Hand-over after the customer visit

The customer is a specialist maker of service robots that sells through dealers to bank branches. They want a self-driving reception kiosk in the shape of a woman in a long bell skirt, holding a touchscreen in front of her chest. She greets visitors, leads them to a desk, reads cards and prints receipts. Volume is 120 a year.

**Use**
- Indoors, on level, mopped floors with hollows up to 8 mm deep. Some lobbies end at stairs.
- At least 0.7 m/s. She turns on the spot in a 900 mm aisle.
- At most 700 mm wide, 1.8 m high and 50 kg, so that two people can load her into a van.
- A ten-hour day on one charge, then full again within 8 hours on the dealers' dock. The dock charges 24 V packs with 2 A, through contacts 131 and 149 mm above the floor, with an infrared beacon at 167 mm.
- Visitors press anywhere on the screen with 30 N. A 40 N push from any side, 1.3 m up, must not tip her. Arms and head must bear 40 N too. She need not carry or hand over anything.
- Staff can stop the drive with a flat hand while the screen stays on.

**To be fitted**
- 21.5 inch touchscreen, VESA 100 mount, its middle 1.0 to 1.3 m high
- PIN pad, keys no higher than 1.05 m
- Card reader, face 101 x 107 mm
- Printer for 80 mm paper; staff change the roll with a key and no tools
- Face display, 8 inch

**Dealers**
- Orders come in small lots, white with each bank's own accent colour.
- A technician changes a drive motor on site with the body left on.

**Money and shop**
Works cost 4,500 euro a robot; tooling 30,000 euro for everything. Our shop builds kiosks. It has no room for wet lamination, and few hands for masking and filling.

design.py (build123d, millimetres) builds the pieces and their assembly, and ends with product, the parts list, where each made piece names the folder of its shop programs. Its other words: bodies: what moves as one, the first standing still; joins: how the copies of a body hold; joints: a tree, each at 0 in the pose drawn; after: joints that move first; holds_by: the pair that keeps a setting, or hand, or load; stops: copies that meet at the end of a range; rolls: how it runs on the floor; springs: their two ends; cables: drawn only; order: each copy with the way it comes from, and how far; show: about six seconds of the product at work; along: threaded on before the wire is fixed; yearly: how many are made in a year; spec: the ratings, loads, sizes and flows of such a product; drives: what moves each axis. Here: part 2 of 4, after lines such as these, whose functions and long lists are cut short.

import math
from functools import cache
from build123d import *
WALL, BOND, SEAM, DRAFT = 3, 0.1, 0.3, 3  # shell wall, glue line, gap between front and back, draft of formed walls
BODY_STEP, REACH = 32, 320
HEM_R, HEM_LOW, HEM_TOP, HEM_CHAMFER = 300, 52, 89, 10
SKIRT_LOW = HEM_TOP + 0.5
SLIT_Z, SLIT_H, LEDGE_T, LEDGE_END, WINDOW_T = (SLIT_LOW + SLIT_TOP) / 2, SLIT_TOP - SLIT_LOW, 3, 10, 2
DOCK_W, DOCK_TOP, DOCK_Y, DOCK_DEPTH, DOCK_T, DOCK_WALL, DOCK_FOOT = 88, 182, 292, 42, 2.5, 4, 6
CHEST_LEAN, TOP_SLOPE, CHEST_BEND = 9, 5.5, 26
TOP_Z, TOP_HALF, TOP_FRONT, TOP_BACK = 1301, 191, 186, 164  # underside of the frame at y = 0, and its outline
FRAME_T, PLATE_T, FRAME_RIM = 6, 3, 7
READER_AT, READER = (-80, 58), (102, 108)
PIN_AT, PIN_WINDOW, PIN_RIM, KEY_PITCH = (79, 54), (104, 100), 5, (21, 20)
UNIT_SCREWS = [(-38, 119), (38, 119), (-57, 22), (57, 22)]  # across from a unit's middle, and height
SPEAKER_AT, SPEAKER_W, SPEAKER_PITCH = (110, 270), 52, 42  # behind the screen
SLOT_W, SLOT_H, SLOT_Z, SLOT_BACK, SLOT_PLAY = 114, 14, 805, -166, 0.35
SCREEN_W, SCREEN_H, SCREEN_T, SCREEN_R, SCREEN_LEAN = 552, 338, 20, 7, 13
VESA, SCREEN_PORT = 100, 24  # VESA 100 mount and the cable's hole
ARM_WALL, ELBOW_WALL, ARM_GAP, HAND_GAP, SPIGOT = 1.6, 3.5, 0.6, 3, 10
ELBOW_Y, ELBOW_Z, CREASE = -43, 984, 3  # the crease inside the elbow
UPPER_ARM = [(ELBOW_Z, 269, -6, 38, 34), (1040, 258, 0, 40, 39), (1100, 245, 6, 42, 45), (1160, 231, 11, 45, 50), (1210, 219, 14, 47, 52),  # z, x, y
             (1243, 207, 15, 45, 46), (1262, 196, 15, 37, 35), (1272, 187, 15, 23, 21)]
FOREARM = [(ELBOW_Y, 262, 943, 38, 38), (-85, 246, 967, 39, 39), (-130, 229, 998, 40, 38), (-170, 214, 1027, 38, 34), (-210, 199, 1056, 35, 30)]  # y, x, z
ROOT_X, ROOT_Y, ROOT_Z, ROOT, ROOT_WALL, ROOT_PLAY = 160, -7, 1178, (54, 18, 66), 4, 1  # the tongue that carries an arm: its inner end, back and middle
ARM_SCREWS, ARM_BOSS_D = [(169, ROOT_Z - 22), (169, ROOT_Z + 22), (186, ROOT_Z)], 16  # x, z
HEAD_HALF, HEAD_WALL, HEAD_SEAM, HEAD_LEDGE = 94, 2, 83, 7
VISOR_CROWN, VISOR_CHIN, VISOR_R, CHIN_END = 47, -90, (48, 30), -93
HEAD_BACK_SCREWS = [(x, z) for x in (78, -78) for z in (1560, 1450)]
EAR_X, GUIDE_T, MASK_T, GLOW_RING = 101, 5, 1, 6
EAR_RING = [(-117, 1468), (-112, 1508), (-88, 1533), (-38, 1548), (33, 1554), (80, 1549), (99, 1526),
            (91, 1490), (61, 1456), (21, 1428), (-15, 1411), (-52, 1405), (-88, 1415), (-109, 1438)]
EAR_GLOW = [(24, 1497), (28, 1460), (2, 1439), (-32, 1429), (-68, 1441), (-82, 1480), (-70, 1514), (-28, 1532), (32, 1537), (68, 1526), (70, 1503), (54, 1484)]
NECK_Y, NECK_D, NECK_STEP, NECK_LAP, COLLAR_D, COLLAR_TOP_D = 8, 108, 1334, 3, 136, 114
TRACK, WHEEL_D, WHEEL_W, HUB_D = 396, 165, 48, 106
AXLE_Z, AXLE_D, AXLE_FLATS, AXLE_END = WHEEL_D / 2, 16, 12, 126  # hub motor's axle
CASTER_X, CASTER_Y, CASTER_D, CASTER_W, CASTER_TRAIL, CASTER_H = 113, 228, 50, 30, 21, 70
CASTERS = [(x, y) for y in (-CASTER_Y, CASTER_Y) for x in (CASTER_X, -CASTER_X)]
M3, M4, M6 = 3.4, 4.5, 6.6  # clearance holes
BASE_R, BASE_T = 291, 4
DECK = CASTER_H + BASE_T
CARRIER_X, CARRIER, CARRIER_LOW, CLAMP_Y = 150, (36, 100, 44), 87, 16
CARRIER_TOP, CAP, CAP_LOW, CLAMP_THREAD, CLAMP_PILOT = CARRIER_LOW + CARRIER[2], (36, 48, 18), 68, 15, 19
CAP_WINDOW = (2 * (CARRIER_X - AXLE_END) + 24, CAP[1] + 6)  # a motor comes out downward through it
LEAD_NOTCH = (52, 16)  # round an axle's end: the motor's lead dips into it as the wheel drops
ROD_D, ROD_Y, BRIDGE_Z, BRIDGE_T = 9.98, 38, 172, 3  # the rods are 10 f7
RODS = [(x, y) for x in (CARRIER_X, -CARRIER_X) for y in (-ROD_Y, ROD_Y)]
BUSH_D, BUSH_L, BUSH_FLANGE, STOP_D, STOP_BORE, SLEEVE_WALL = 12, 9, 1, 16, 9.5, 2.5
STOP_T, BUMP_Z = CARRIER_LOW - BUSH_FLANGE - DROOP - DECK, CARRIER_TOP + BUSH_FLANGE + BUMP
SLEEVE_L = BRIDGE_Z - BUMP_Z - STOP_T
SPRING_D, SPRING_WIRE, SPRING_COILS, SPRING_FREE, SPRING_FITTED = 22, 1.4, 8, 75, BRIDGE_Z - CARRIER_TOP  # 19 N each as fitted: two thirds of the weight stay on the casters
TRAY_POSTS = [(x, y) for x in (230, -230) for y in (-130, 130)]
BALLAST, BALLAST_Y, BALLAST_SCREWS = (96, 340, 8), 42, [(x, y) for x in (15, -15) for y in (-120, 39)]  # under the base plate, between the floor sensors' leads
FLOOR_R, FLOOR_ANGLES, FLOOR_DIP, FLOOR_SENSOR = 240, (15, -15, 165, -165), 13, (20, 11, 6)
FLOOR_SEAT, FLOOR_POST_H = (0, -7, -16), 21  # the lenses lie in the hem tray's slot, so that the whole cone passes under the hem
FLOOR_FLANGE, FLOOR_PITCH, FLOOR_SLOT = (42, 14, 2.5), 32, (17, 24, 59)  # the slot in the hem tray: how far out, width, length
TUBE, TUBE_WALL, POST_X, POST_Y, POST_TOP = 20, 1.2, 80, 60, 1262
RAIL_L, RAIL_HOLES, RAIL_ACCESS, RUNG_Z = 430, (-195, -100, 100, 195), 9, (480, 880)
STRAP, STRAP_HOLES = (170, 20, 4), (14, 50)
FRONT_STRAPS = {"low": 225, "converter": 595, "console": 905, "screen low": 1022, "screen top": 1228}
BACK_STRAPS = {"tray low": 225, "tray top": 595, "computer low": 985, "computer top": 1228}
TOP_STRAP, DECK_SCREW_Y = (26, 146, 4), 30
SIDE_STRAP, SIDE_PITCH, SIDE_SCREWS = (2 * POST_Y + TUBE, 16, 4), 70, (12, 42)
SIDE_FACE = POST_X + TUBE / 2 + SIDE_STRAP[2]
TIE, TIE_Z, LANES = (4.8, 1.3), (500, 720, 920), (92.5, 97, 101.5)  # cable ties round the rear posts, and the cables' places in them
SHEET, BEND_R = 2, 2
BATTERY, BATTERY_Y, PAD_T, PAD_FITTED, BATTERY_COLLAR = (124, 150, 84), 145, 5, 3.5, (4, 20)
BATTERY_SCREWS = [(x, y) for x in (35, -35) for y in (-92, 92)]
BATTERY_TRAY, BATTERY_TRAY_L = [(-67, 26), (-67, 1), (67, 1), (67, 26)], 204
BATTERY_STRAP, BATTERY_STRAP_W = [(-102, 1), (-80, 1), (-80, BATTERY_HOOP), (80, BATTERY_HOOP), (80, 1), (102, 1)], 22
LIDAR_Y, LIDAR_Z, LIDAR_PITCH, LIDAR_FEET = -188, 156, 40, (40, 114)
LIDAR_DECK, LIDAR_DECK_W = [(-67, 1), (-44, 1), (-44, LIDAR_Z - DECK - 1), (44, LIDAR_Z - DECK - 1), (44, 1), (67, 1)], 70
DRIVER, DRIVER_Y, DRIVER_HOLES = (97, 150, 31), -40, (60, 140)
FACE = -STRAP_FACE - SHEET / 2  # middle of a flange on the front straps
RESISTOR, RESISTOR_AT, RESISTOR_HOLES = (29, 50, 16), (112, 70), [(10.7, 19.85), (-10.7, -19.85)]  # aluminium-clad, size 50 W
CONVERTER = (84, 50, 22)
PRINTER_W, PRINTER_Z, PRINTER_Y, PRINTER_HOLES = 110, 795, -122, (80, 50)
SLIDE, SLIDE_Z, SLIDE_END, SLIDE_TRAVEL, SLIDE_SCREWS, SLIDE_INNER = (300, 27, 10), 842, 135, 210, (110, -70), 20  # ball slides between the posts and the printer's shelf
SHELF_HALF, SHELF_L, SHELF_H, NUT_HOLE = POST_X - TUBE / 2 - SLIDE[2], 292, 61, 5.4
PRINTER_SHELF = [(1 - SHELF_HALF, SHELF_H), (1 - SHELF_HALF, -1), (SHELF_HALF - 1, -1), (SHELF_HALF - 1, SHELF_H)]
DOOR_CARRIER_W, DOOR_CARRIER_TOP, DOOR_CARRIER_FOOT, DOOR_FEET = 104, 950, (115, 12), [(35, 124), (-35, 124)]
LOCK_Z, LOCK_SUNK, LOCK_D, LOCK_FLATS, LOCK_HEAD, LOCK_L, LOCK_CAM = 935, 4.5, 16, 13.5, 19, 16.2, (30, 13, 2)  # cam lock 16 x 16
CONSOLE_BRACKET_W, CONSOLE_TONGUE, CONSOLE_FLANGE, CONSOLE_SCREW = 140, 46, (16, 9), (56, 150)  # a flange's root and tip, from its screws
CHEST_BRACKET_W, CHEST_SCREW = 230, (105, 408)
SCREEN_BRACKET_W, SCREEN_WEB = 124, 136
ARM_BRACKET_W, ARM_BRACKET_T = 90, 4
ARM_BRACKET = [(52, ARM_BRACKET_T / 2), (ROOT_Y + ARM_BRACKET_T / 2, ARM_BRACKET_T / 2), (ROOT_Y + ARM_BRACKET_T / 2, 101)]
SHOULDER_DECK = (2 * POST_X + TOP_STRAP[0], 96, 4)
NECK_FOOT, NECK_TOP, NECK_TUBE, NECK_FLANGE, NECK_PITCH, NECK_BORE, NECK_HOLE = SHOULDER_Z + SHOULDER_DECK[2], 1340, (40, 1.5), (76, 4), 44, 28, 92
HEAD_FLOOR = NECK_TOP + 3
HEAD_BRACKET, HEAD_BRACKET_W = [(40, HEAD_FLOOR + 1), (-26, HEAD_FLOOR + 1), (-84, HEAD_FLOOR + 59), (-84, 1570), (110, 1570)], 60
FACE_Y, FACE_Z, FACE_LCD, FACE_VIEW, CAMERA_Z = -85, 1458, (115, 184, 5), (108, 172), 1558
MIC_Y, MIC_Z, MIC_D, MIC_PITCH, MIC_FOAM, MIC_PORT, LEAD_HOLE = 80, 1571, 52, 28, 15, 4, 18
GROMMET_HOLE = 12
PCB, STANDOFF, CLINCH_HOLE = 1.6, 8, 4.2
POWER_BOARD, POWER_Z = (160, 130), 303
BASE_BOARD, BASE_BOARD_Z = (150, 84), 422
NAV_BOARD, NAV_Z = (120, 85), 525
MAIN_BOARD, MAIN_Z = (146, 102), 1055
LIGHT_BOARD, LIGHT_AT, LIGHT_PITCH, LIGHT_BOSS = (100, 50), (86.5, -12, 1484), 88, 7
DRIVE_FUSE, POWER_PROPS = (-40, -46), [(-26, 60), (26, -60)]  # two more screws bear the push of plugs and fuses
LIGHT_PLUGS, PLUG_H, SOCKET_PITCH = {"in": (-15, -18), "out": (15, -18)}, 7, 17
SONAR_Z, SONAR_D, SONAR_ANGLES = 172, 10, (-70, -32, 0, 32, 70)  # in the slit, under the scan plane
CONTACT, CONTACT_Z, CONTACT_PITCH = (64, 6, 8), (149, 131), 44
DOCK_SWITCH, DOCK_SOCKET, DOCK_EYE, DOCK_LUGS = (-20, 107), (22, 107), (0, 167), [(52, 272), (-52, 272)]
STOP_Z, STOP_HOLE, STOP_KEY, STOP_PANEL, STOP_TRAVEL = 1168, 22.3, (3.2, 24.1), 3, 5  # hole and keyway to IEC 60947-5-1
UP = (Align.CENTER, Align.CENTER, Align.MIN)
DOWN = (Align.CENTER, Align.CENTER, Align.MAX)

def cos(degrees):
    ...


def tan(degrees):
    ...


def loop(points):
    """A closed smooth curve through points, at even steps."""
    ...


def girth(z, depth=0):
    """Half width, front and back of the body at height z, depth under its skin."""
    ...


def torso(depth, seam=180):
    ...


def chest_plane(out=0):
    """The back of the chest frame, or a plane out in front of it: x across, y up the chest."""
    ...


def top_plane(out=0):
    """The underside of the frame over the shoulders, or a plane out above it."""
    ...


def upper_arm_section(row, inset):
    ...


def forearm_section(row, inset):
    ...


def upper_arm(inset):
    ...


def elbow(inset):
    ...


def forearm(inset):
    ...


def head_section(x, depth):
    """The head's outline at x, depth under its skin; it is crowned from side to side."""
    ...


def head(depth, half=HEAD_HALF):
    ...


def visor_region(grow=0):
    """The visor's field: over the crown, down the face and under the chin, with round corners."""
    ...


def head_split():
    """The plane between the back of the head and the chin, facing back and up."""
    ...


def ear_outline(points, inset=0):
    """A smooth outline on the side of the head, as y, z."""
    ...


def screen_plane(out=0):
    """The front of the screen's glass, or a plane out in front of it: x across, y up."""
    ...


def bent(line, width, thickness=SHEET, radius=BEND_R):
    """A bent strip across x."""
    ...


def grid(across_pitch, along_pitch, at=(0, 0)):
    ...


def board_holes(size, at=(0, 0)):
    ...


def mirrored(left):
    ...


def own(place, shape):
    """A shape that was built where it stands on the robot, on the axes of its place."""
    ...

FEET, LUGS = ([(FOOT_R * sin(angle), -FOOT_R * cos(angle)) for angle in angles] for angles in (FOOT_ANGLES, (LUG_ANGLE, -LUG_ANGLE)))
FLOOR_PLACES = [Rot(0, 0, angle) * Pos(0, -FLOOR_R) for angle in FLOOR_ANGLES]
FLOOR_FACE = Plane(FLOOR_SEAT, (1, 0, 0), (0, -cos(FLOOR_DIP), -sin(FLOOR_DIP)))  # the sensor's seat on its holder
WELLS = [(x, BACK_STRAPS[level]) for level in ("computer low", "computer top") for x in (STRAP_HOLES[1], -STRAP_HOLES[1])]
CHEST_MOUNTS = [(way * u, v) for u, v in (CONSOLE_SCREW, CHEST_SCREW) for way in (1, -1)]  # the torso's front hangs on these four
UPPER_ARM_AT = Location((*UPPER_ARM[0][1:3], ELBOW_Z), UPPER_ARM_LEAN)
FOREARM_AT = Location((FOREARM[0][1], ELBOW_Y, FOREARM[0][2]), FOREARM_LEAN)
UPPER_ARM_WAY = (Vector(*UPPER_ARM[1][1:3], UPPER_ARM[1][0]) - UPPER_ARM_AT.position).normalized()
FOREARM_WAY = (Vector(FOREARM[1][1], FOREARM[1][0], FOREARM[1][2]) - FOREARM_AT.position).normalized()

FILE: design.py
def back_way(gap):
    """The room that the torso's back needs to slide in between the arms"""
    with BuildPart() as way:
        with BuildSketch(Plane.XZ.offset(-12)):
            with BuildLine():
                flank = Spline(*[(girth(z, -gap)[0], z) for z in range(ELBOW_Z - 24, TOP_Z, 40)])
                Polyline(flank @ 1, (0, (flank @ 1).Y), (0, (flank @ 0).Y), flank @ 0)
            make_face()
        extrude(amount=-REACH)
    return way.part


def arm_tongue():
    """A channel that reaches into the torso; it is screwed to the arm bracket from behind"""
    length, thickness, height = ROOT
    with BuildPart() as tongue:
        with Locations((ROOT_X, ROOT_Y, ROOT_Z)):
            Box(*ROOT, align=(Align.MIN, Align.MAX, Align.CENTER))
        fillet(tongue.edges().filter_by(Axis.X), 2)
        with Locations((ROOT_X, ROOT_Y - 1.5 * ROOT_WALL, ROOT_Z)):
            Box(length - 4 * ROOT_WALL, thickness, height - 2 * ROOT_WALL, align=(Align.MIN, Align.MAX, Align.CENTER), mode=Mode.SUBTRACT)
        with Locations(*[Location((x, ROOT_Y, z), (90, 0, 0)) for x, z in ARM_SCREWS]):
            Cylinder(ARM_BOSS_D / 2, thickness - 1, align=UP)
            Cylinder(3.5, 13, align=UP, mode=Mode.SUBTRACT)
    return tongue.part


@cache
def make_left_upper_arm():
    with BuildPart() as room:
        add(upper_arm(ARM_WALL))
        add(back_way(ARM_GAP + ARM_WALL), mode=Mode.SUBTRACT)
        add(torso(-ARM_GAP - ARM_WALL), mode=Mode.SUBTRACT)
        with Locations((ROOT_X, ROOT_Y - ROOT[1] / 2, ROOT_Z)):  # a rib ties the tongue to the outer wall
            Box(HEM_R, WALL, ROOT[2] + 26, mode=Mode.SUBTRACT)
    with BuildPart() as arm:
        add(upper_arm(0))
        add(back_way(ARM_GAP), mode=Mode.SUBTRACT)
        add(torso(-ARM_GAP), mode=Mode.SUBTRACT)
        add(room.part, mode=Mode.SUBTRACT)
        add(arm_tongue())
    return own(UPPER_ARM_AT, arm.part)


@cache
def make_left_elbow():
    ends = ((upper_arm_section, UPPER_ARM[0], UPPER_ARM_WAY), (forearm_section, FOREARM[0], FOREARM_WAY))
    with BuildPart() as joint:
        add(elbow(0))
        add(elbow(ELBOW_WALL), mode=Mode.SUBTRACT)
        for section, row, way in ends:
            add(Solid.extrude(Face(section(row, ARM_WALL + 0.6), [section(row, ELBOW_WALL + 0.3)]), way * SPIGOT))
    return joint.part


@cache
def make_left_forearm():
    """It ends in a flat hand just behind the screen."""
    with BuildPart() as room:
        add(forearm(ARM_WALL))
        split(bisect_by=screen_plane(-SCREEN_T - HAND_GAP - ARM_WALL), keep=Keep.BOTTOM)
    with BuildPart() as arm:
        add(forearm(0))
        split(bisect_by=screen_plane(-SCREEN_T - HAND_GAP), keep=Keep.BOTTOM)
        add(room.part, mode=Mode.SUBTRACT)
    return own(FOREARM_AT, arm.part)


def make_right_upper_arm():
    return mirrored(make_left_upper_arm())


def make_right_elbow():
    return mirrored(make_left_elbow())


def make_right_forearm():
    return mirrored(make_left_forearm())


# ======== Neck and head: visor, back and chin lie on the ledges of two side frames

CHIN_AT = Location((0, NECK_Y, NECK_TOP), (10, 0, 0))  # its own axes, on which it takes least room in the printer
NECK_SCREWS = grid(NECK_PITCH, NECK_PITCH, (0, NECK_Y))
LIGHT_SCREWS = [(LIGHT_AT[1] + way * LIGHT_PITCH / 2, LIGHT_AT[2]) for way in (1, -1)]
MIC_HOLES = [(a * MIC_PITCH / 2, MIC_Y + b * MIC_PITCH / 2) for a in (-1, 0, 1) for b in (-1, 0, 1)]


def head_seat(x, z):
    """A place on the back of the head, with z pointing out of it."""
    at, normal = head(0).faces().sort_by(SortBy.AREA)[-1].find_intersection_points(Axis((x, REACH, z), (0, -1, 0)))[0]
    return Plane(at, z_dir=normal).location


HEAD_SEATS = [head_seat(*place) for place in HEAD_BACK_SCREWS]


def make_neck_collar():
    seat = top_plane(FRAME_T + BOND + PLATE_T).location * Pos(0, NECK_Y + 1)
    with BuildPart() as collar:
        for place, diameter in ((seat * Pos(0, 0, 1.2), COLLAR_D - 1), (seat * Pos(0, 0, 4), COLLAR_D - 11), (seat * Pos(0, 0, 8.5), COLLAR_TOP_D + 4),
                                (Location((0, NECK_Y, NECK_STEP - 7), (2, 0, 0)), COLLAR_TOP_D), (Pos(0, NECK_Y, NECK_STEP), COLLAR_TOP_D)):
            with BuildSketch(place):
                Circle(diameter / 2)
        loft()
        with Locations(seat):
            Cylinder(COLLAR_D / 2, 1.2, align=UP)
        with Locations((0, NECK_Y, NECK_STEP)):
            Cylinder(NECK_D / 2 + 1, 80, mode=Mode.SUBTRACT)  # the neck dips into it
    return collar.part


def make_chin():
    """The underside of the head, with the neck and the floor that is screwed to the neck post."""
    with BuildPart() as chin:
        add(head(0))
        with Locations((0, NECK_Y, NECK_STEP - NECK_LAP)):
            Cylinder(NECK_D / 2, 80, align=UP, rotation=(0, 0, 90))
        fillet(chin.edges().filter_by(lambda e: e.geom_type == GeomType.BSPLINE and abs(math.hypot((e @ 0.3).X, (e @ 0.3).Y - NECK_Y) - NECK_D / 2) < 0.01), 4)
        add(head(HEAD_WALL), mode=Mode.SUBTRACT)
        with Locations((0, NECK_Y, HEAD_FLOOR)):
            Cylinder(NECK_D / 2 - 3, 80, align=UP, mode=Mode.SUBTRACT)
        with Locations((0, NECK_Y, NECK_TOP)):
            Cylinder(NECK_FLANGE[0] / 2 + 0.3, 12, align=DOWN, mode=Mode.SUBTRACT)
            Cylinder(NECK_BORE / 2, 20, mode=Mode.SUBTRACT)
        with Locations(*[(*place, NECK_TOP) for place in NECK_SCREWS]):
            Cylinder(M4 / 2, 20, mode=Mode.SUBTRACT)
        with Locations((0, CHIN_END, NECK_FOOT)):
            Box(2 * HEAD_SEAM, 250, 174, align=(Align.CENTER, Align.MIN, Align.MIN), mode=Mode.INTERSECT)
        split(bisect_by=head_split().offset(-BOND), keep=Keep.BOTTOM)
        add(visor_region(0.2), mode=Mode.SUBTRACT)
    return own(CHIN_AT, chin.part)


def make_head_back():
    with BuildPart() as shell:
        with Locations(head_split().location):
            Box(2 * HEAD_SEAM, 600, 200, align=UP)
        add(visor_region(0.2), mode=Mode.SUBTRACT)
        add(head(0), mode=Mode.INTERSECT)
        add(head(HEAD_WALL), mode=Mode.SUBTRACT)
        with Locations(*[(*place, MIC_Z) for place in MIC_HOLES]):
            Cylinder(MIC_PORT / 2, 40, align=UP, mode=Mode.SUBTRACT)
        with Locations(*HEAD_SEATS):
            Cylinder(M3 / 2, 10, mode=Mode.SUBTRACT)
    return own(head_split().location, shell.part)


def make_visor():
    with BuildPart() as visor:
        add(visor_region())
        add(head(0), mode=Mode.INTERSECT)
        add(head(HEAD_WALL), mode=Mode.SUBTRACT)
    return visor.part


@cache
def make_left_head_frame():
    """The white rim round a side lens, with a ledge for visor, back and chin, bosses for the back's screws and a bar for the light board."""
    with BuildPart() as ledge:
        add(head(HEAD_WALL + BOND))
        split(bisect_by=Plane.YZ.offset(HEAD_SEAM - HEAD_LEDGE))
        split(bisect_by=Plane.YZ.offset(HEAD_SEAM + 1), keep=Keep.BOTTOM)
    with BuildPart() as inside:
        with Locations(LIGHT_AT):
            Box(2.5, 400, 20, align=(Align.MAX, Align.CENTER, Align.CENTER))
        with Locations(*HEAD_SEATS[:2]):
            Cylinder(4.5, HEAD_WALL + 7, align=DOWN)
        add(head(HEAD_WALL + BOND), mode=Mode.INTERSECT)
    with BuildPart() as frame:
        with Locations((HEAD_SEAM + 2, CHIN_END - 0.2, NECK_STEP)):  # fills the visor's lower corner
            Box(17, 22, 90, align=(Align.MAX, Align.MAX, Align.MIN))
        add(visor_region(0.2), mode=Mode.SUBTRACT)
        with Locations((HEAD_SEAM + 0.2, 0, NECK_FOOT)):
            Box(20, 400, 400, align=(Align.MIN, Align.CENTER, Align.MIN))
        add(head(0), mode=Mode.INTERSECT)
        add(ledge.part)
        add(head(2 * HEAD_WALL, HEAD_HALF - HEAD_WALL), mode=Mode.SUBTRACT)
        add(Solid.extrude(Pos(1, 0, 0) * Face(head_section(HEAD_HALF, 12)), (-5, 0, 0)), mode=Mode.SUBTRACT)
        add(inside.part)
        with Locations(*HEAD_SEATS[:2]):
            Cylinder(2, 20, mode=Mode.SUBTRACT)
        with Locations(*[Location((LIGHT_AT[0], *place), (0, -90, 0)) for place in LIGHT_SCREWS]):
            Cylinder(4.5, LIGHT_BOSS, align=UP)
            Cylinder(2, LIGHT_BOSS, align=UP, mode=Mode.SUBTRACT)
    return frame.part


def make_right_head_frame():
    return mirrored(make_left_head_frame())


@cache
def make_left_ear_bezel():
    ring = loop([(EAR_X, *p) for p in EAR_RING]).edge().geom_adaptor()
    crest = [Vector(ring.Value(k / 2)) for k in range(2 * len(EAR_RING))]
    rim = head_section(HEAD_HALF, 2)
    with BuildPart() as bezel:
        add(Solid.make_loft([rim, Pos(1, 0, 0) * rim, loop(crest[16:] + crest[:16])], ruled=True))
        extrude(Plane.YZ.offset(HEAD_HALF + 1) * ear_outline(EAR_RING, 1), 10, dir=(1, 0, 0), mode=Mode.SUBTRACT)
        extrude(Plane.YZ.offset(HEAD_HALF - 1) * ear_outline(EAR_RING, 4), 10, dir=(1, 0, 0), mode=Mode.SUBTRACT)
    return bezel.part


def make_right_ear_bezel():
    return mirrored(make_left_ear_bezel())


def make_ear_diffuser():
    """Opal acrylic, lit from behind; it is turned over for the other side."""
    with BuildPart() as diffuser:
        extrude(ear_outline(EAR_RING, 1.2), GUIDE_T, dir=(0, 0, 1))
    return diffuser.part


def make_ear_mask():
    """Dark acrylic on the diffuser: it lets a ring and the middle shine."""
    with BuildPart() as mask:
        extrude(ear_outline(EAR_RING, GLOW_RING), MASK_T, dir=(0, 0, 1))
        extrude(ear_outline(EAR_GLOW), MASK_T, dir=(0, 0, 1), mode=Mode.SUBTRACT)
    return mask.part


def make_face_mask():
    """Black surround of the face display; its middle is the display's."""
    with BuildPart() as mask:
        with BuildSketch():
            with Locations((0, 6)):
                RectangleRounded(146, 208, 28)
            Rectangle(*FACE_VIEW, mode=Mode.SUBTRACT)
            with Locations((0, CAMERA_Z - FACE_Z)):
                Circle(4, mode=Mode.SUBTRACT)
        extrude(amount=2)
    return mask.part


# ======== Base plate and suspension

RAIL_SCREWS = [(x, y) for x in (POST_X, -POST_X) for y in RAIL_HOLES]
BATTERY_FEET = [(x, BATTERY_Y + y) for x, y in BATTERY_SCREWS]
LIDAR_DECK_FEET = grid(*LIDAR_FEET[::-1], (0, LIDAR_Y))
DRIVER_FEET = grid(*DRIVER_HOLES, (0, DRIVER_Y))
FLOOR_FEET = [tuple(round(c, 1) for c in (place * Pos(way * FLOOR_PITCH / 2, 0)).position)[:2] for place in FLOOR_PLACES for way in (1, -1)]
RESISTOR_FEET = [(RESISTOR_AT[0] + x, RESISTOR_AT[1] + y) for x, y in RESISTOR_HOLES]
BASE_THREADS = RAIL_SCREWS + TRAY_POSTS + BATTERY_FEET + LIDAR_DECK_FEET + DRIVER_FEET + DOCK_LUGS + FLOOR_FEET + BALLAST_SCREWS


def make_base_plate():
    with BuildPart() as plate:
        with BuildSketch():
            Circle(BASE_R)
            for side in (1, -1):
                with Locations((side * TRACK / 2, 0)):
                    RectangleRounded(WHEEL_W + 8, WHEEL_D + 9, 5, mode=Mode.SUBTRACT)
                with Locations((side * CARRIER_X, 0)):
                    RectangleRounded(*CAP_WINDOW, 5, mode=Mode.SUBTRACT)
                with Locations((side * AXLE_END, 0)):
                    SlotOverall(*LEAD_NOTCH, mode=Mode.SUBTRACT)
            with Locations(*grid(316, 300)):
                Circle(48, mode=Mode.SUBTRACT)
            with Locations((0, BATTERY_Y)):
                RectangleRounded(100, 150, 20, mode=Mode.SUBTRACT)
            with Locations((0, LIDAR_Y)):
                RectangleRounded(76, 116, 20, mode=Mode.SUBTRACT)
            with Locations((0, DRIVER_Y)):
                RectangleRounded(80, 116, 20, mode=Mode.SUBTRACT)
        extrude(amount=BASE_T)
        for places, diameter in ((CASTERS, 10.5), (RODS, M6), (FEET, M4), (BASE_THREADS, 4), (RESISTOR_FEET, 3)):
            with Locations(*places):
                Hole(diameter / 2)
    return plate.part


def make_ballast_plate():
    """Screwed under the base plate; its wide holes clear the tips of the driver's and the battery's screws."""
    with BuildPart() as ballast:
        with BuildSketch():
            RectangleRounded(*BALLAST[:2], 6)
        extrude(amount=BALLAST[2])
        for places, diameter in ((BALLAST_SCREWS, M4), (DRIVER_FEET + BATTERY_FEET[::2], 7)):
            with Locations(*[(x, y - BALLAST_Y) for x, y in places]):
                Hole(diameter / 2)
    return ballast.part


def make_floor_sensor_holder():
    """Screwed under the base plate; it aims a sensor out through the hem tray."""
    with BuildPart() as holder:
        with Locations((0, -4, 0)):
            Box(FLOOR_SENSOR[0], 12, FLOOR_POST_H, align=DOWN)
        split(bisect_by=FLOOR_FACE, keep=Keep.BOTTOM)
        Box(*FLOOR_FLANGE, align=DOWN)
        with GridLocations(FLOOR_PITCH, 0, 2, 1):
            Hole(M4 / 2)
        with Locations(FLOOR_FACE.location):
            Cylinder(2.5, 30, mode=Mode.SUBTRACT)  # for the lead
    return holder.part


def make_wheel_carrier():
    """Slides on two rods; the axle's upper flat lies in the groove under it."""
    with BuildPart() as carrier:
        Box(*CARRIER, align=UP)
        Box(CARRIER[0], AXLE_D + 0.2, AXLE_Z + AXLE_FLATS / 2 - CARRIER_LOW, align=UP, mode=Mode.SUBTRACT)
        with GridLocations(0, 2 * ROD_Y, 1, 2):
            Hole(BUSH_D / 2)  # H7 for the bushes
        chamfer(carrier.edges().filter_by(GeomType.CIRCLE), BUSH_FLANGE)
        with Locations(Rot(180, 0, 0)), GridLocations(0, 2 * CLAMP_Y, 1, 2):
            CounterBoreHole(2.5, 3, CLAMP_THREAD, CLAMP_PILOT)  # M6
    return carrier.part


def make_axle_cap():
    """Two screws from below draw it against the axle's lower flat; it stays 1 clear of the carrier."""
    with BuildPart() as cap:
        Box(*CAP, align=UP)
        with Locations((0, 0, AXLE_Z - AXLE_FLATS / 2 - CAP_LOW)):
            Box(CAP[0], AXLE_D + 0.2, CAP[2], align=UP, mode=Mode.SUBTRACT)
        with GridLocations(0, 2 * CLAMP_Y, 1, 2):
            Hole(M6 / 2)
    return cap.part


ROD_L, ROD_THREAD, ROD_PILOT = BRIDGE_Z - DECK, 14, 17


def make_guide_rod():
    with BuildPart() as rod:
        Cylinder(ROD_D / 2, ROD_L, align=UP)
        chamfer(rod.edges().filter_by(GeomType.CIRCLE), 0.5)
        with Locations(Location((0, 0, 0), (180, 0, 0)), Pos(0, 0, ROD_L)):
            CounterBoreHole(2.5, 3, ROD_THREAD, ROD_PILOT)  # M6
    return rod.part


def make_rod_bridge():
    """Ties the four rods' tops together and seats the springs."""
    with BuildPart() as bridge:
        with BuildSketch() as outline:
            Rectangle(2 * CARRIER_X, 36)
            with GridLocations(2 * CARRIER_X, 0, 2, 1):
                Rectangle(32, 2 * ROD_Y + SPRING_D - 1)
            fillet(outline.vertices(), 8)
        extrude(amount=BRIDGE_T)
        with Locations(*RODS):
            Hole(M6 / 2)
    return bridge.part


def sleeve(outside, inside, length):
    with BuildPart() as tube:
        Cylinder(outside / 2, length, align=UP)
        Hole(inside / 2)
    return tube.part


def make_droop_stop():
    return sleeve(STOP_D, STOP_BORE, STOP_T)


def make_stop_sleeve():
    """Stands between a bump stop and the bridge."""
    return sleeve(STOP_D, STOP_D - 2 * SLEEVE_WALL, SLEEVE_L)


def make_wheel_spring():
    return sleeve(SPRING_D, SPRING_D - 2 * SPRING_WIRE, SPRING_FITTED)


# ======== Upright frame

POST_L, RUNG_L, VENT_HOLE = POST_TOP - DECK - TUBE, 2 * POST_Y - TUBE, 4
POST_VENTS, POST_SLIDE = (200, POST_L - 200), SLIDE_Z - DECK - TUBE


def square_tube(length, places, diameter):
    """Along z from 0, with holes through it along y."""
    with BuildPart() as tube:
        with BuildSketch():
            RectangleRounded(TUBE, TUBE, 2 * TUBE_WALL)
            RectangleRounded(TUBE - 2 * TUBE_WALL, TUBE - 2 * TUBE_WALL, TUBE_WALL, mode=Mode.SUBTRACT)
        extrude(amount=length)
        with Locations(*[Location((0, 0, z), (90, 0, 0)) for z in places]):
            Cylinder(diameter / 2, 2 * TUBE, mode=Mode.SUBTRACT)
    return tube.part


def make_foot_rail():
    """Its screws go in through the upper wall, and clamp the lower one."""
    places = [RAIL_L / 2 + y for y in RAIL_HOLES]
    with BuildPart() as rail:
        add(square_tube(RAIL_L, places, M4))
        with Locations(*[Location((0, 0, z), (90, 0, 0)) for z in places]):
            Cylinder(RAIL_ACCESS / 2, TUBE, align=UP, mode=Mode.SUBTRACT)
    return rail.part


def make_frame_post():
    """A slide's screw goes in through the outer wall, and clamps the inner one."""
    with BuildPart() as post:
        add(square_tube(POST_L, POST_VENTS, VENT_HOLE))
        with Locations(Location((0, 0, POST_SLIDE), (0, 90, 0))):
            Cylinder(M4 / 2, 2 * TUBE, mode=Mode.SUBTRACT)
            Cylinder(RAIL_ACCESS / 2, TUBE, align=UP, mode=Mode.SUBTRACT)
    return post.part


def make_frame_rung():
    return square_tube(RUNG_L, [RUNG_L / 2], VENT_HOLE)


CROSS_THREADS = [(way * x, 0) for x in STRAP_HOLES for way in (1, -1)]
SIDE_THREADS, TOP_THREADS = [(y, 0) for y in SIDE_SCREWS], [(0, DECK_SCREW_Y), (0, -DECK_SCREW_Y)]


def tapped_strap(size, threads):
    """Welded across two posts; brackets and trays are screwed into its M4 holes."""
    with BuildPart() as strap:
        with BuildSketch():
            RectangleRounded(*size[:2], 2)
            with Locations(*threads):
                Circle(2, mode=Mode.SUBTRACT)
        extrude(amount=size[2])
    return strap.part


def make_cross_strap():
    return tapped_strap(STRAP, CROSS_THREADS)


def make_side_strap():
    return tapped_strap(SIDE_STRAP, SIDE_THREADS)


def make_top_strap():
    return tapped_strap(TOP_STRAP, TOP_THREADS)


NECK_TUBE_L = NECK_TOP - NECK_FOOT - 2 * NECK_FLANGE[1]


def make_neck_tube():
    return sleeve(NECK_TUBE[0], NECK_TUBE[0] - 2 * NECK_TUBE[1], NECK_TUBE_L)


def make_neck_flange():
    with BuildPart() as flange:
        add(sleeve(NECK_FLANGE[0], NECK_BORE + 4, NECK_FLANGE[1]))
        with Locations(*grid(NECK_PITCH, NECK_PITCH)):
            Hole(2)
    return flange.part


# ======== Trays and brackets

POWER_HOLES = board_holes(POWER_BOARD) + POWER_PROPS
TRAY_BOARDS = [(POWER_HOLES, POWER_Z), (board_holes(BASE_BOARD), BASE_BOARD_Z), (board_holes(NAV_BOARD), NAV_Z)]
TRAY_STANDOFFS = [(x, z + up) for holes, z in TRAY_BOARDS for x, up in holes]
TRAY_SCREWS = [(x, BACK_STRAPS[level]) for level in ("tray low", "tray top") for x in (STRAP_HOLES[1], -STRAP_HOLES[1])]
MAIN_STANDOFFS = board_holes(MAIN_BOARD, (0, MAIN_Z))
MAIN_TRAY_SCREWS = [(x, BACK_STRAPS[level]) for level in ("computer low", "computer top") for x in (STRAP_HOLES[0], -STRAP_HOLES[0])]
CONVERTER_FEET = [(way * STRAP_HOLES[1], FRONT_STRAPS["converter"]) for way in (1, -1)]
CONSOLE_FEET = [(way * x, FRONT_STRAPS[level]) for x, level in zip(STRAP_HOLES, ("screen low", "console")) for way in (1, -1)]
SCREEN_FEET = [(x, FRONT_STRAPS[level]) for level in ("screen low", "screen top") for x in (STRAP_HOLES[1], -STRAP_HOLES[1])]
DECK_SCREWS = grid(2 * POST_X, 2 * DECK_SCREW_Y)
ARM_BRACKET_FEET = [(way * SIDE_PITCH / 2, y) for way in (1, -1) for y in SIDE_SCREWS]
SHELF_AT = Location((0, SLIDE_END - SHELF_L / 2, PRINTER_Z), (0, 0, 90))


def side_view(plane, height):
    point = plane.origin + plane.y_dir * height
    return point.Y, point.Z


def screen_bracket_line():
    """A hat whose legs stand square to the screen."""
    low, top = (side_view(screen_plane(-SCREEN_T - SHEET / 2), way * SCREEN_WEB / 2) for way in (-1, 1))
    low_root, top_root = ((FACE, z - (FACE - y) * tan(SCREEN_LEAN)) for y, z in (low, top))
    return [(FACE, FRONT_STRAPS["screen low"] - 12), low_root, low, top, top_root, (FACE, FRONT_STRAPS["screen top"] + 12)]


def console_bracket_line():
    root, tip = (side_view(chest_plane(-1.5 * SHEET), CONSOLE_SCREW[1] + way * reach) for way, reach in zip((-1, 1), CONSOLE_FLANGE))
    return [(FACE, FRONT_STRAPS["console"] - 12), (FACE, FRONT_STRAPS["console"] + 16), root, tip]


def console_stay_line():
    root, tip = (side_view(chest_plane(-SHEET / 2), CONSOLE_SCREW[1] + way * reach) for way, reach in zip((1, -1), CONSOLE_FLANGE))
    return [tip, root, (FACE, FRONT_STRAPS["screen low"] - 18), (FACE, FRONT_STRAPS["screen low"] + 10)]


def chest_bracket_line():
    chest, level = chest_plane(-SHEET / 2), NECK_FOOT + SHEET / 2
    return [side_view(chest, CHEST_SCREW[1] - 10), side_view(chest, (level - chest.origin.Z) / cos(CHEST_LEAN)), (10 - DECK_SCREW_Y, level)]


def board_tray(screws, standoffs, width):
    heights = [z for _, z in screws]
    with BuildPart() as tray:
        with BuildSketch():
            with Locations((0, (min(heights) + max(heights)) / 2)):
                RectangleRounded(width, max(heights) - min(heights) + STRAP[1], 6)
            with Locations(*screws):
                Circle(M4 / 2, mode=Mode.SUBTRACT)
            with Locations(*standoffs):
                Circle(CLINCH_HOLE / 2, mode=Mode.SUBTRACT)
        extrude(amount=SHEET)
    return tray.part


def make_electronics_tray():
    return board_tray(TRAY_SCREWS, TRAY_STANDOFFS, STRAP[0])


def make_computer_tray():
    return board_tray(MAIN_TRAY_SCREWS + WELLS, MAIN_STANDOFFS, MAIN_BOARD[0] + 10)


def make_battery_tray():
    with BuildPart() as tray:
        add(bent(BATTERY_TRAY, BATTERY_TRAY_L))
        with Locations(*[(y, x) for x, y in BATTERY_SCREWS]):
            Hole(M4 / 2)
    return tray.part


def make_battery_strap():
    with BuildPart() as strap:
        add(bent(BATTERY_STRAP, BATTERY_STRAP_W))
        with GridLocations(0, 2 * BATTERY_SCREWS[1][1], 1, 2):
            Hole(M4 / 2)
    return strap.part


def make_battery_pad():
    """Foam under and over the pack; the straps squeeze it by 30%."""
    with BuildPart() as pad:
        with BuildSketch():
            RectangleRounded(BATTERY[0] - 8, BATTERY[1] - 8, 8)
        extrude(amount=PAD_T)
    return pad.part


def make_battery_collar():
    """Foam round the pack, that keeps it off the tray and the straps."""
    width, height = BATTERY_COLLAR
    with BuildPart() as collar:
        with BuildSketch():
            RectangleRounded(BATTERY[0] + 2 * width, BATTERY[1] + 2 * width, 4 + width)
            RectangleRounded(*BATTERY[:2], 4, mode=Mode.SUBTRACT)
        extrude(amount=height)
    return collar.part


def make_lidar_deck():
    with BuildPart() as deck:
        add(bent(LIDAR_DECK, LIDAR_DECK_W))
        with Locations(*grid(*LIDAR_FEET)):
            Hole(M4 / 2)
        with Locations(*grid(LIDAR_PITCH, LIDAR_PITCH)):
            Hole(M3 / 2)
    return deck.part


def make_printer_shelf():
    """A drawer that runs out backward, for a new roll or a paper jam."""
    with BuildPart() as shelf:
        add(SHELF_AT * bent(PRINTER_SHELF, SHELF_L))
        with BuildSketch(Plane.XY.offset(PRINTER_Z)):
            with Locations(*grid(*PRINTER_HOLES, (0, PRINTER_Y)), *DOOR_FEET):
                Circle(M4 / 2)
            with Locations((0, PRINTER_Y)):
                RectangleRounded(60, 30, 8)  # for the printer's plugs
        extrude(amount=-SHEET, mode=Mode.SUBTRACT)
        with Locations(*[Location((0, y, SLIDE_Z), (0, 90, 0)) for y in SLIDE_SCREWS]):
            Cylinder(NUT_HOLE / 2, 2 * POST_X, mode=Mode.SUBTRACT)
    return own(SHELF_AT, shelf.part)


def console_strip(line, feet):
    with BuildPart() as strip:
        add(bent(line, CONSOLE_BRACKET_W))
        with Locations(*[Location((x, FACE, z), (90, 0, 0)) for x, z in feet], *[chest_plane().location * Pos(*place) for place in CHEST_MOUNTS[:2]]):
            Hole(M4 / 2, 5)
    return strip.part


def make_console_bracket():
    """Props the torso's front, just above the console; with its stay it makes a triangle."""
    return console_strip(console_bracket_line(), CONSOLE_FEET[2:])


def make_console_stay():
    """Its tongue lies in a notch of the screen bracket."""
    with BuildPart() as stay:
        add(console_strip(console_stay_line(), CONSOLE_FEET[:2]))
        with Locations((0, FACE, FRONT_STRAPS["screen low"])), GridLocations(CONSOLE_TONGUE + CONSOLE_BRACKET_W, 0, 2, 1):
            Box(CONSOLE_BRACKET_W, 24, 60, mode=Mode.SUBTRACT)
    return stay.part

def make_chest_bracket():
    """Ties the top of the torso's front to the shoulder deck."""
    with BuildPart() as bracket:
        add(bent(chest_bracket_line(), CHEST_BRACKET_W))
        with BuildSketch(Plane.XY.offset(NECK_FOOT)):
            with Locations((0, NECK_Y)):
                RectangleRounded(1.6 * NECK_FLANGE[0], 2.4 * NECK_FLANGE[0], 20)  # round the neck
            with Locations(*DECK_SCREWS):
                Circle(M4 / 2)
        extrude(amount=SHEET, mode=Mode.SUBTRACT)
        with Locations(*[chest_plane().location * Pos(*place) for place in CHEST_MOUNTS[2:]]):
            Hole(M4 / 2, 5)
    return bracket.part


def make_screen_bracket():
    with BuildPart() as bracket:
        add(bent(screen_bracket_line(), SCREEN_BRACKET_W))
        with Locations(*[Location((x, FACE, z), (90, 0, 0)) for x, z in SCREEN_FEET]):
            Hole(M4 / 2, 5)
        with Locations((0, FACE, FRONT_STRAPS["screen low"])):
            Box(CONSOLE_TONGUE + 4, 10, 26, mode=Mode.SUBTRACT)
        with BuildSketch(screen_plane(-SCREEN_T)):
            Circle(SCREEN_PORT / 2 + 14)
            with Locations(*grid(VESA, VESA)):  # VESA 100
                Circle(M4 / 2)
        extrude(amount=5, both=True, mode=Mode.SUBTRACT)
    return bracket.part


def make_arm_bracket():
    """An angle that stands out from the side straps; its x is upright, and slots set the arm's height."""
    with BuildPart() as bracket:
        add(bent(ARM_BRACKET, ARM_BRACKET_W, ARM_BRACKET_T, ARM_BRACKET_T))
        with BuildSketch():
            with Locations(*ARM_BRACKET_FEET):
                SlotOverall(M4 + 3, M4)
        extrude(amount=ARM_BRACKET_T, mode=Mode.SUBTRACT)
        with Locations(*[Location((z - ROOT_Z, ROOT_Y, x - SIDE_FACE), (90, 0, 0)) for x, z in ARM_SCREWS]):
            Hole(M6 / 2, 2 * ARM_BRACKET_T)
    return bracket.part


def make_shoulder_deck():
    """Lies on the top straps and carries the neck."""
    with BuildPart() as deck:
        with BuildSketch():
            RectangleRounded(*SHOULDER_DECK[:2], 6)
        extrude(amount=SHOULDER_DECK[2])
        with Locations(*DECK_SCREWS, *NECK_SCREWS):
            Hole(M4 / 2)
        with Locations((0, NECK_Y)):
            Hole(NECK_BORE / 2)
    return deck.part


def make_head_bracket():
    """Holds the face display and camera on its front, and the microphones on its top."""
    with BuildPart() as bracket:
        add(bent(HEAD_BRACKET, HEAD_BRACKET_W))
        with Locations(*[(*place, HEAD_FLOOR) for place in NECK_SCREWS]):
            Hole(M4 / 2, 4)
        with Locations((0, NECK_Y, HEAD_FLOOR)):
            Hole(NECK_BORE / 2, 4)
        with Locations(*[(*place, MIC_Z) for place in NECK_SCREWS]):
            Hole(5.5, 4)  # for the key, to the head's screws
        with Locations(Location((0, FACE_Y, FACE_Z), (90, 0, 0))):
            Hole(LEAD_HOLE / 2, 4)
        with Locations((0, MIC_Y, MIC_Z)):
            Hole(GROMMET_HOLE / 2, 4)
        with Locations(Location((0, FACE_Y, CAMERA_Z), (90, 0, 0))):
            Hole(4, 4)  # for the camera's plug
    return bracket.part


def make_microphone_pad():
    return sleeve(MIC_D, LEAD_HOLE, MIC_FOAM)


def make_dock_block():
    """Insulates the two dock contacts, and holds the dock's receiver, the main switch and the charging socket; its deep sides take the push of docking."""
    hem = 10
    with BuildPart() as block:
        with BuildSketch(Plane.XZ.offset(-DOCK_Y)):
            with Locations((0, DOCK_TOP)):
                RectangleRounded(DOCK_W, 2 * DOCK_TOP, 10, align=(Align.CENTER, Align.MAX))
        extrude(amount=DOCK_DEPTH)
        with BuildSketch(Plane.XZ.offset(DOCK_T - DOCK_Y)):
            with Locations((0, DOCK_TOP - DOCK_WALL)):
                RectangleRounded(DOCK_W - 2 * DOCK_WALL, 2 * DOCK_TOP, 10 - DOCK_WALL, align=(Align.CENTER, Align.MAX))
        extrude(amount=DOCK_DEPTH, mode=Mode.SUBTRACT)
        split(bisect_by=Plane.XY.offset(DECK))
        with Locations((0, DOCK_Y, SKIRT_LOW)):  # clear of the hem
            Box(DOCK_W, 2 * hem, 20, align=DOWN, mode=Mode.SUBTRACT)
        with Locations(*[(x, DOCK_Y - hem, DECK) for x, _ in DOCK_LUGS]):
            Box(18, DOCK_DEPTH - hem, DOCK_FOOT, align=(Align.CENTER, Align.MAX, Align.MIN))
        with Locations(*[(x, y, DECK) for x, y in DOCK_LUGS]):
            Hole(M4 / 2, DOCK_FOOT)
        with BuildSketch(Plane.XZ.offset(-DOCK_Y)):
            with Locations(DOCK_SWITCH):
                Circle(10)
            with Locations(DOCK_SOCKET):
                Circle(6.1)
            with Locations(DOCK_EYE):
                Circle(SONAR_D / 2 + BOND)
            with Locations(*[(way * CONTACT_PITCH / 2, z) for z in CONTACT_Z for way in (1, -1)]):
                Circle(M3 / 2)
        extrude(amount=DOCK_T, mode=Mode.SUBTRACT)
    return block.part


def make_dock_contact():
    with BuildPart() as contact:
        Box(CONTACT[0], CONTACT[2], CONTACT[1], align=UP)
        with GridLocations(CONTACT_PITCH, 0, 2, 1):
            Hole(1.5)
    return contact.part


# ======== Bare boards

def bare_board(size, holes):
    with BuildPart() as board:
        with BuildSketch():
            RectangleRounded(*size, 3)
            with Locations(*holes):
                Circle(1.6, mode=Mode.SUBTRACT)
        extrude(amount=PCB)
    return board.part


def make_power_board():
    with BuildPart() as board:
        add(bare_board(POWER_BOARD, POWER_HOLES))
        with Locations(DRIVE_FUSE):
            Hole(1.2)  # for the fuse holder's peg
    return board.part


def make_base_board():
    return bare_board(BASE_BOARD, board_holes(BASE_BOARD))


def make_light_board():
    return bare_board(LIGHT_BOARD, [(LIGHT_PITCH / 2, 0), (-LIGHT_PITCH / 2, 0)])


# ======== Bought units

def make_hub_motor_stator():
    """The hollow axle with its flats, and the wound core with its encoder; z points outward from the wheel's middle."""
    shoulder, end = CARRIER_X + CARRIER[0] / 2 - TRACK / 2, AXLE_END - TRACK / 2
    with BuildPart() as stator:
        with Locations((0, 0, end)):
            Cylinder(AXLE_D / 2, shoulder - end, align=UP)
            Box(AXLE_FLATS, AXLE_D, shoulder - end, align=UP, mode=Mode.INTERSECT)
        with Locations((0, 0, shoulder)):
            Cylinder(10, 19 - shoulder, align=UP)
        Cylinder(46, 22)
        with PolarLocations(38, 18):
            Box(16.5, 3, 22, mode=Mode.SUBTRACT)  # slots between the teeth
        with Locations((0, 0, end)):
            Cylinder(3.75, -end - 20, align=UP, mode=Mode.SUBTRACT)
    return stator.part


def make_hub_motor_rotor():
    with BuildPart() as rotor:
        Cylinder(HUB_D / 2, WHEEL_W - 4)
        chamfer(rotor.edges().filter_by(GeomType.CIRCLE), 2)
        Cylinder(46.6, 24, mode=Mode.SUBTRACT)
        Cylinder(16, 39, mode=Mode.SUBTRACT)  # bearing seats
        Cylinder(10.5, WHEEL_W, align=DOWN, mode=Mode.SUBTRACT)
        with Locations((0, 0, WHEEL_W / 2 - 2)), PolarLocations(44, 6):
            Cylinder(3.5, 1.8, align=UP)  # the side cover's screws
    return rotor.part


def make_hub_motor_bearing():
    """6804, sealed."""
    return sleeve(32, 20.04, 7)


def make_drive_tyre():
    with BuildPart() as tyre:
        Cylinder(WHEEL_D / 2, WHEEL_W)
        fillet(tyre.edges().filter_by(GeomType.CIRCLE), 9)
        Hole(HUB_D / 2)
    return tyre.part


CASTER_AXLE = (0, CASTER_TRAIL, CASTER_D / 2 - CASTER_H)  # from the seat under the base plate


def make_caster_stem():
    with BuildPart() as stem:
        Cylinder(5, 15, align=UP)
        with BuildSketch():
            RegularPolygon(11, 6, major_radius=False)
        extrude(amount=-4.5)
        with Locations((0, 0, -4.5)):
            Cone(18, 16, 2, align=DOWN)  # upper ball race
            Cylinder(4, 7.7, align=DOWN)
        with Locations((0, 0, -12.2)):
            Cylinder(6, 2, align=DOWN)
    return stem.part


def make_caster_fork():
    with BuildPart() as fork:
        with BuildSketch(Plane.YZ):
            with Locations(CASTER_AXLE[1:]):
                Circle(8)
            with Locations((0, -13)):
                Rectangle(38, 6)
            make_hull()
        extrude(amount=CASTER_W / 2 + 3, both=True)
        with Locations((0, 0, -12)):
            Box(CASTER_W + 2, 100, 100, align=DOWN, mode=Mode.SUBTRACT)
        with Locations((0, 0, -10)):
            Cone(18, 17, 3.4, align=UP)  # lower ball race
            Cylinder(4.1, 10, mode=Mode.SUBTRACT)
        with Locations(Location(CASTER_AXLE, (0, 90, 0))):
            Cylinder(3, CASTER_W + 16)
        for side in (1, -1):
            with BuildSketch(Plane(CASTER_AXLE, (0, 1, 0), (side, 0, 0)).offset(CASTER_W / 2 + 3)):
                RegularPolygon(5, 6, major_radius=False)
            extrude(amount=4)
    return fork.part


def make_caster_wheel():
    with BuildPart() as wheel:
        Cylinder(CASTER_D / 2, CASTER_W)
        fillet(wheel.edges().filter_by(GeomType.CIRCLE), 7)
        Cylinder(7, CASTER_W + 1.6)
        Hole(3.1)
    return wheel.part


def make_bush():
    with BuildPart() as bush:
        Cylinder(BUSH_D / 2, BUSH_L - BUSH_FLANGE, align=DOWN)
        chamfer(bush.edges().sort_by(Axis.Z)[0], 0.5)
        Cylinder(9, BUSH_FLANGE, align=UP)
        Hole(5.01)
    return bush.part


def make_battery():
    with BuildPart() as pack:
        Box(*BATTERY, align=UP)
        fillet(pack.edges(), 4)
    return pack.part


def make_motor_driver():
    with BuildPart() as driver:
        Box(*DRIVER[:2], 3, align=UP)
        Box(DRIVER[0], DRIVER[1] - 22, DRIVER[2], align=UP)
        with Locations((0, 0, DRIVER[2])), GridLocations(9, 0, 7, 1):
            Box(5, DRIVER[1], 10, mode=Mode.SUBTRACT)  # cooling ribs
        with Locations(*grid(*DRIVER_HOLES)):
            Hole(M4 / 2)
    return driver.part


def make_lidar():
    """Its beam turns 31 above its foot."""
    with BuildPart() as lidar:
        Cylinder(38, 22, align=UP)
        Cylinder(36, 41, align=UP)
        fillet(lidar.edges().sort_by(Axis.Z)[-1], 4)
        with Locations(*grid(LIDAR_PITCH, LIDAR_PITCH)):
            Cylinder(1.5, 6, align=UP, mode=Mode.SUBTRACT)
    return lidar.part


def make_ultrasonic_sensor():
    with BuildPart() as sensor:
        Cylinder(SONAR_D / 2, WINDOW_T + 0.1, align=UP)
        Cylinder(7, 12, align=DOWN)
    return sensor.part


def make_floor_sensor():
    with BuildPart() as sensor:
        Box(*FLOOR_SENSOR, align=UP)
        with Locations((0, 0, FLOOR_SENSOR[2])), GridLocations(9, 0, 2, 1):
            Cylinder(3, 1, mode=Mode.SUBTRACT)  # lenses
    return sensor.part


def make_dock_receiver():
    with BuildPart() as receiver:
        Cylinder(SONAR_D / 2, DOCK_T + BOND, align=UP)
        Box(24, 14, 10, align=DOWN)
    return receiver.part


def make_brake_resistor():
    with BuildPart() as resistor:
        Box(RESISTOR[0] / 2, *RESISTOR[1:], align=UP)
        Box(*RESISTOR[:2], SHEET, align=UP)
        with Locations(Location((0, 0, RESISTOR[2] / 2), (90, 0, 0))):
            Cylinder(1.5, RESISTOR[1] + 20)  # terminals
        with Locations(*RESISTOR_HOLES):
            Hole(1.6)
    return resistor.part


def make_printer_converter():
    with BuildPart() as converter:
        Box(*CONVERTER, align=UP)
        Box(2 * STRAP_HOLES[1] + 14, STRAP[1], SHEET, align=UP)
        with GridLocations(2 * STRAP_HOLES[1], 0, 2, 1):
            Hole(M4 / 2)
    return converter.part


def make_slide_outer_rail():
    length, height, deep = SLIDE
    with BuildPart() as rail:
        Box(length, height, deep - 1, align=(Align.MAX, Align.CENTER, Align.MIN))
        with Locations((0, 0, 1)):
            Box(length - 3, height - 2, deep, align=(Align.MAX, Align.CENTER, Align.MIN), mode=Mode.SUBTRACT)
        with Locations((-length / 7, 0, 6)), GridLocations(0, (height + SLIDE_INNER) / 2, 1, 2):
            Box(length / 4, (height - SLIDE_INNER) / 2 - 0.1, 3.5)
        with Locations((SLIDE_TRAVEL + 7.5 - length, 6.5, 0)):
            Box(3, 3, 6, align=UP)  # stop
        with Locations(*[(y - SLIDE_END, 0) for y in (POST_Y, -POST_Y)]):
            Cylinder(4.5, 4, align=UP)  # M4 nuts
            Hole(2)
        with Locations(*[(y - SLIDE_END, 0) for y in SLIDE_SCREWS]):
            Hole(RAIL_ACCESS / 2)
    return rail.part


def make_slide_inner_rail():
    length, _, deep = SLIDE
    with BuildPart() as rail:
        with Locations((0, 0, deep)):
            Box(length - 3, SLIDE_INNER, deep - 3, align=(Align.MAX, Align.CENTER, Align.MAX))
        with Locations((0, 0, deep - 1)):
            Box(length, SLIDE_INNER - 2, deep, align=(Align.MAX, Align.CENTER, Align.MAX), mode=Mode.SUBTRACT)
        with Locations((4.5 - length, 6.5, deep)):
            Box(3, 3, deep - 3, align=DOWN)  # stop
        with Locations(*[(y - SLIDE_END, 0, deep) for y in SLIDE_SCREWS]):
            Hole(M4 / 2)
    return rail.part


def make_lock_barrel():
    """z = 0 is under its head."""
    with BuildPart() as barrel:
        Cylinder(LOCK_D / 2, LOCK_L - 0.2, align=DOWN)
        Box(LOCK_D, LOCK_FLATS, 2 * LOCK_L, mode=Mode.INTERSECT)
        Cylinder(LOCK_HEAD / 2, 2, align=UP)
        chamfer(barrel.edges().group_by(Axis.Z)[-1], 0.8)
        Hole(5.55)
    return barrel.part


def make_lock_plug():
    with BuildPart() as plug:
        with Locations((0, 0, 2)):
            Cylinder(5.5, LOCK_L + 2, align=DOWN)
            Box(2.3, 6.8, LOCK_L, align=DOWN, mode=Mode.SUBTRACT)  # keyway
    return plug.part


def make_lock_cam():
    length, width, thickness = LOCK_CAM
    with BuildPart() as cam:
        with BuildSketch(Plane.XY.offset(-LOCK_L)):
            with Locations((-width / 2, 0)):
                RectangleRounded(length + width / 2, width, 3, align=(Align.MIN, Align.CENTER))
        extrude(amount=-thickness)
        with BuildSketch(Plane.XY.offset(-LOCK_L)):
            RegularPolygon(3.5, 6, major_radius=False)
        extrude(amount=-5.5)  # its screw
    return cam.part


def computer(size):
    """A single-board computer with its heat sink, and sockets along its upper and lower edges."""
    with BuildPart() as board:
        add(bare_board(size, board_holes(size)))
        with Locations((0, 0, PCB)):
            Box(40, 40, 12, align=UP)
            with Locations((0, 0, 3)), GridLocations(5, 0, 7, 1):
                Box(3, 40, 9, align=UP, mode=Mode.SUBTRACT)
            with GridLocations(SOCKET_PITCH, size[1] - 16, 6, 2):
                Box(13, 14, 10, align=UP)
    return board.part


def make_navigation_computer():
    return computer(NAV_BOARD)


def make_main_computer():
    return computer(MAIN_BOARD)


def make_touchscreen():
    """Cover glass on an open-frame display, with VESA 100 threads in its back."""
    back = WALL - SCREEN_T
    with BuildPart() as screen:
        with BuildSketch():
            RectangleRounded(SCREEN_W - 2 * WALL - 2, SCREEN_H - 2 * WALL - 2, SCREEN_R - WALL - 1)
        extrude(amount=-2)
        Box(500, 296, -back, align=DOWN)
        with Locations(*[(*place, back) for place in grid(VESA, VESA)]):
            Cylinder(2, 9, align=UP, mode=Mode.SUBTRACT)
    return screen.part


def unit_flange(at, height):
    """The plate that holds a console unit from behind; it counts from the unit's middle."""
    with BuildPart() as flange:
        with BuildSketch():
            with Locations((0, 1 - at[1])):
                Rectangle(104, height, align=(Align.CENTER, Align.MIN))
            with Locations(*[(u, v - at[1]) for u, v in UNIT_SCREWS]):
                RectangleRounded(14, 14, 2)
                Circle(M3 / 2, mode=Mode.SUBTRACT)
        extrude(amount=-SHEET)
    return flange.part


def make_card_reader():
    with BuildPart() as reader:
        add(unit_flange(READER_AT, 113))
        with BuildSketch():
            RectangleRounded(READER[0] - 1, READER[1] - 1, 2)
        extrude(amount=FRAME_T + PLATE_T)
        Box(86, 86, 14, align=DOWN)
    return reader.part


def make_pin_pad():
    with BuildPart() as pad:
        add(unit_flange(PIN_AT, 113))
        Box(88, 84, 20, align=DOWN)
        with BuildSketch():
            with GridLocations(*KEY_PITCH, 4, 4):
                RectangleRounded(KEY_PITCH[0] - 4, KEY_PITCH[1] - 4, 2)
        extrude(amount=3)
    return pad.part


def make_printer():
    """An 80 mm kiosk printer with its cutter and a roll of 80; it counts from the middle of its four screws."""
    front = SLOT_BACK + 2 - PRINTER_Y
    with BuildPart() as printer:
        with Locations((0, front, 0)):
            Box(PRINTER_W, 74, 56, align=(Align.CENTER, Align.MIN, Align.MIN))
        with Locations((0, front, SLOT_Z - PRINTER_Z)):
            Box(84, 8, 3, mode=Mode.SUBTRACT)
        with Locations(Location((0, 74, 56), (0, 90, 0))):
            Cylinder(40, 80)
            Cylinder(6, 90)
        for side in (1, -1):
            with BuildSketch(Plane.YZ.offset(side * 44)):
                Polygon((20, 10), (40, 10), (84, 48), (78, 66), (20, 50), align=None)
            extrude(amount=1, both=True)
        with Locations(*grid(*PRINTER_HOLES)):
            Cylinder(2, 8, align=UP, mode=Mode.SUBTRACT)
    return printer.part


def make_loudspeaker():
    with BuildPart() as speaker:
        with BuildSketch():
            RectangleRounded(SPEAKER_W, SPEAKER_W, 4)
            with Locations(*grid(SPEAKER_PITCH, SPEAKER_PITCH)):
                Circle(M3 / 2, mode=Mode.SUBTRACT)
        extrude(amount=-SHEET)
        Cone(15, 23.5, 20, align=DOWN)
        with Locations((0, 0, -20)):
            Cylinder(20, 14, align=DOWN)
        Cone(6, 21, 9, align=DOWN, mode=Mode.SUBTRACT)
    return speaker.part


def make_face_display():
    with BuildPart() as display:
        Box(*FACE_LCD, align=UP)
    return display.part


def make_camera():
    with BuildPart() as camera:
        Box(40, 12, 4, align=UP)
        Cylinder(3.5, 7, align=UP)
    return camera.part


def make_microphone_array():
    with BuildPart() as array:
        Cylinder(MIC_D / 2, PCB, align=UP)
        with Locations(*grid(MIC_PITCH, MIC_PITCH)):
            Cylinder(3, 7, align=UP)
    return array.part


def make_grommet():
    """z = 0 is the sheet's upper face."""
    with BuildPart() as grommet:
        Cylinder(GROMMET_HOLE / 2, SHEET, align=DOWN)
        with Locations((0, 0, 0), (0, 0, -SHEET - 2)):
            Cylinder(GROMMET_HOLE / 2 + 2, 2, align=UP)
        Hole(4)
    return grommet.part


def make_cable_tie():
    """As drawn round a post and the cables beside it."""
    (width, thickness), reach = TIE, LANES[-1] - POST_X + 2.3
    with BuildPart() as tie:
        with BuildSketch():
            with BuildLine():
                FilletPolyline((-TUBE / 2, -TUBE / 2), (TUBE / 2, -TUBE / 2), (reach, -3), (reach, 3), (TUBE / 2, TUBE / 2), (-TUBE / 2, TUBE / 2), radius=2, close=True)
            bundle = make_face()
            offset(amount=thickness)
            add(bundle, mode=Mode.SUBTRACT)
        extrude(amount=width / 2, both=True)
        with Locations((0, -TUBE / 2)):
            Box(8, 5.6, 7.9, align=(Align.CENTER, Align.MAX, Align.CENTER))
    return tie.part


def make_stop_button_body():
    """For a 22.3 hole; z = 0 is the panel's front."""
    with BuildPart() as collar:
        Cylinder(14.75, 11, align=UP)
        fillet(collar.edges().sort_by(Axis.Z)[-1], 1.2)
        Cylinder(11, 13, align=DOWN)
        Box(STOP_KEY[0] - 0.4, 12.5, STOP_PANEL - 0.5, align=(Align.CENTER, Align.MIN, Align.MAX))  # key
        with Locations((0, 0, 11)):
            Cylinder(9.15, 2 * STOP_TRAVEL + 2, mode=Mode.SUBTRACT)
    return collar.part


def make_stop_button_head():
    with BuildPart() as mushroom:
        with Locations((0, 0, 20)):
            Cylinder(20, 19, align=UP)
        fillet(mushroom.edges().sort_by(Axis.Z)[-1], 9.5)
        with Locations((0, 0, 10.2)):
            Cylinder(9, 26, align=UP)
    return mushroom.part


def make_stop_button_nut():
    with BuildPart() as nut:
        add(sleeve(29, 22, 6))
        with PolarLocations(14.5, 12):
            Hole(1.4)
    return nut.part


def make_stop_button_contacts():
    with BuildPart() as contacts:
        with Locations((0, 0, -13)):
            Box(29.5, 29.5, 6, align=DOWN)
        with Locations((0, 0, -19)), GridLocations(10, 0, 2, 1):
            Box(9.7, 38, 28, align=DOWN)
    return contacts.part


def make_main_switch():
    """For a hole of 20; its two wings snap behind the panel."""
    with BuildPart() as switch:
        Cylinder(11.5, 2, align=UP)
        fillet(switch.edges().sort_by(Axis.Z)[-1], 1)
        Cylinder(9.85, 14, align=DOWN)
        with BuildSketch(Plane.XZ):
            Polygon((-10.5, -DOCK_T), (-9.5, -13), (9.5, -13), (10.5, -DOCK_T), align=None)
        extrude(amount=2.5, both=True)
        with Locations(Location((0, 0, 1), (10, 0, 0))):
            Cylinder(8.3, 3, align=UP)
        with Locations((0, 0, -14)), GridLocations(0, 7, 1, 2):
            Box(4.8, 0.8, 8, align=DOWN)
    return switch.part


def make_charging_socket():
    with BuildPart() as socket:
        Cylinder(6.9, 2, align=UP)
        Cylinder(6, 14, align=DOWN)
        with Locations((0, 0, 2)):
            Cylinder(3.15, 10, align=DOWN, mode=Mode.SUBTRACT)
        with Locations((0, 0, -8)):
            Cylinder(1.2, 8, align=UP)
        with Locations((0, 0, -14)), GridLocations(0, 4, 1, 2):
            Box(2.2, 0.4, 4.5, align=DOWN)
    return socket.part


# ======== Standard fasteners

def hexagon(flats, height, bore):
    with BuildPart() as nut:
        with BuildSketch():
            RegularPolygon(flats / 2, 6, major_radius=False)
            Circle(bore / 2, mode=Mode.SUBTRACT)
        extrude(amount=height)
    return nut.part


def make_socket_nut():
    return hexagon(14, 4.3, 12)


def make_lock_nut():
    return hexagon(19, 2.5, LOCK_D)


def make_clinch_nut():
    with BuildPart() as nut:
        Cylinder(3.95, 2, align=UP)
        Cylinder(NUT_HOLE / 2, 0.9, align=DOWN)
        Hole(2)
    return nut.part


def make_caster_nut():
    with BuildPart() as nut:
        add(hexagon(15, 10, 10))
        add(sleeve(21.8, 10, 1.5))
    return nut.part
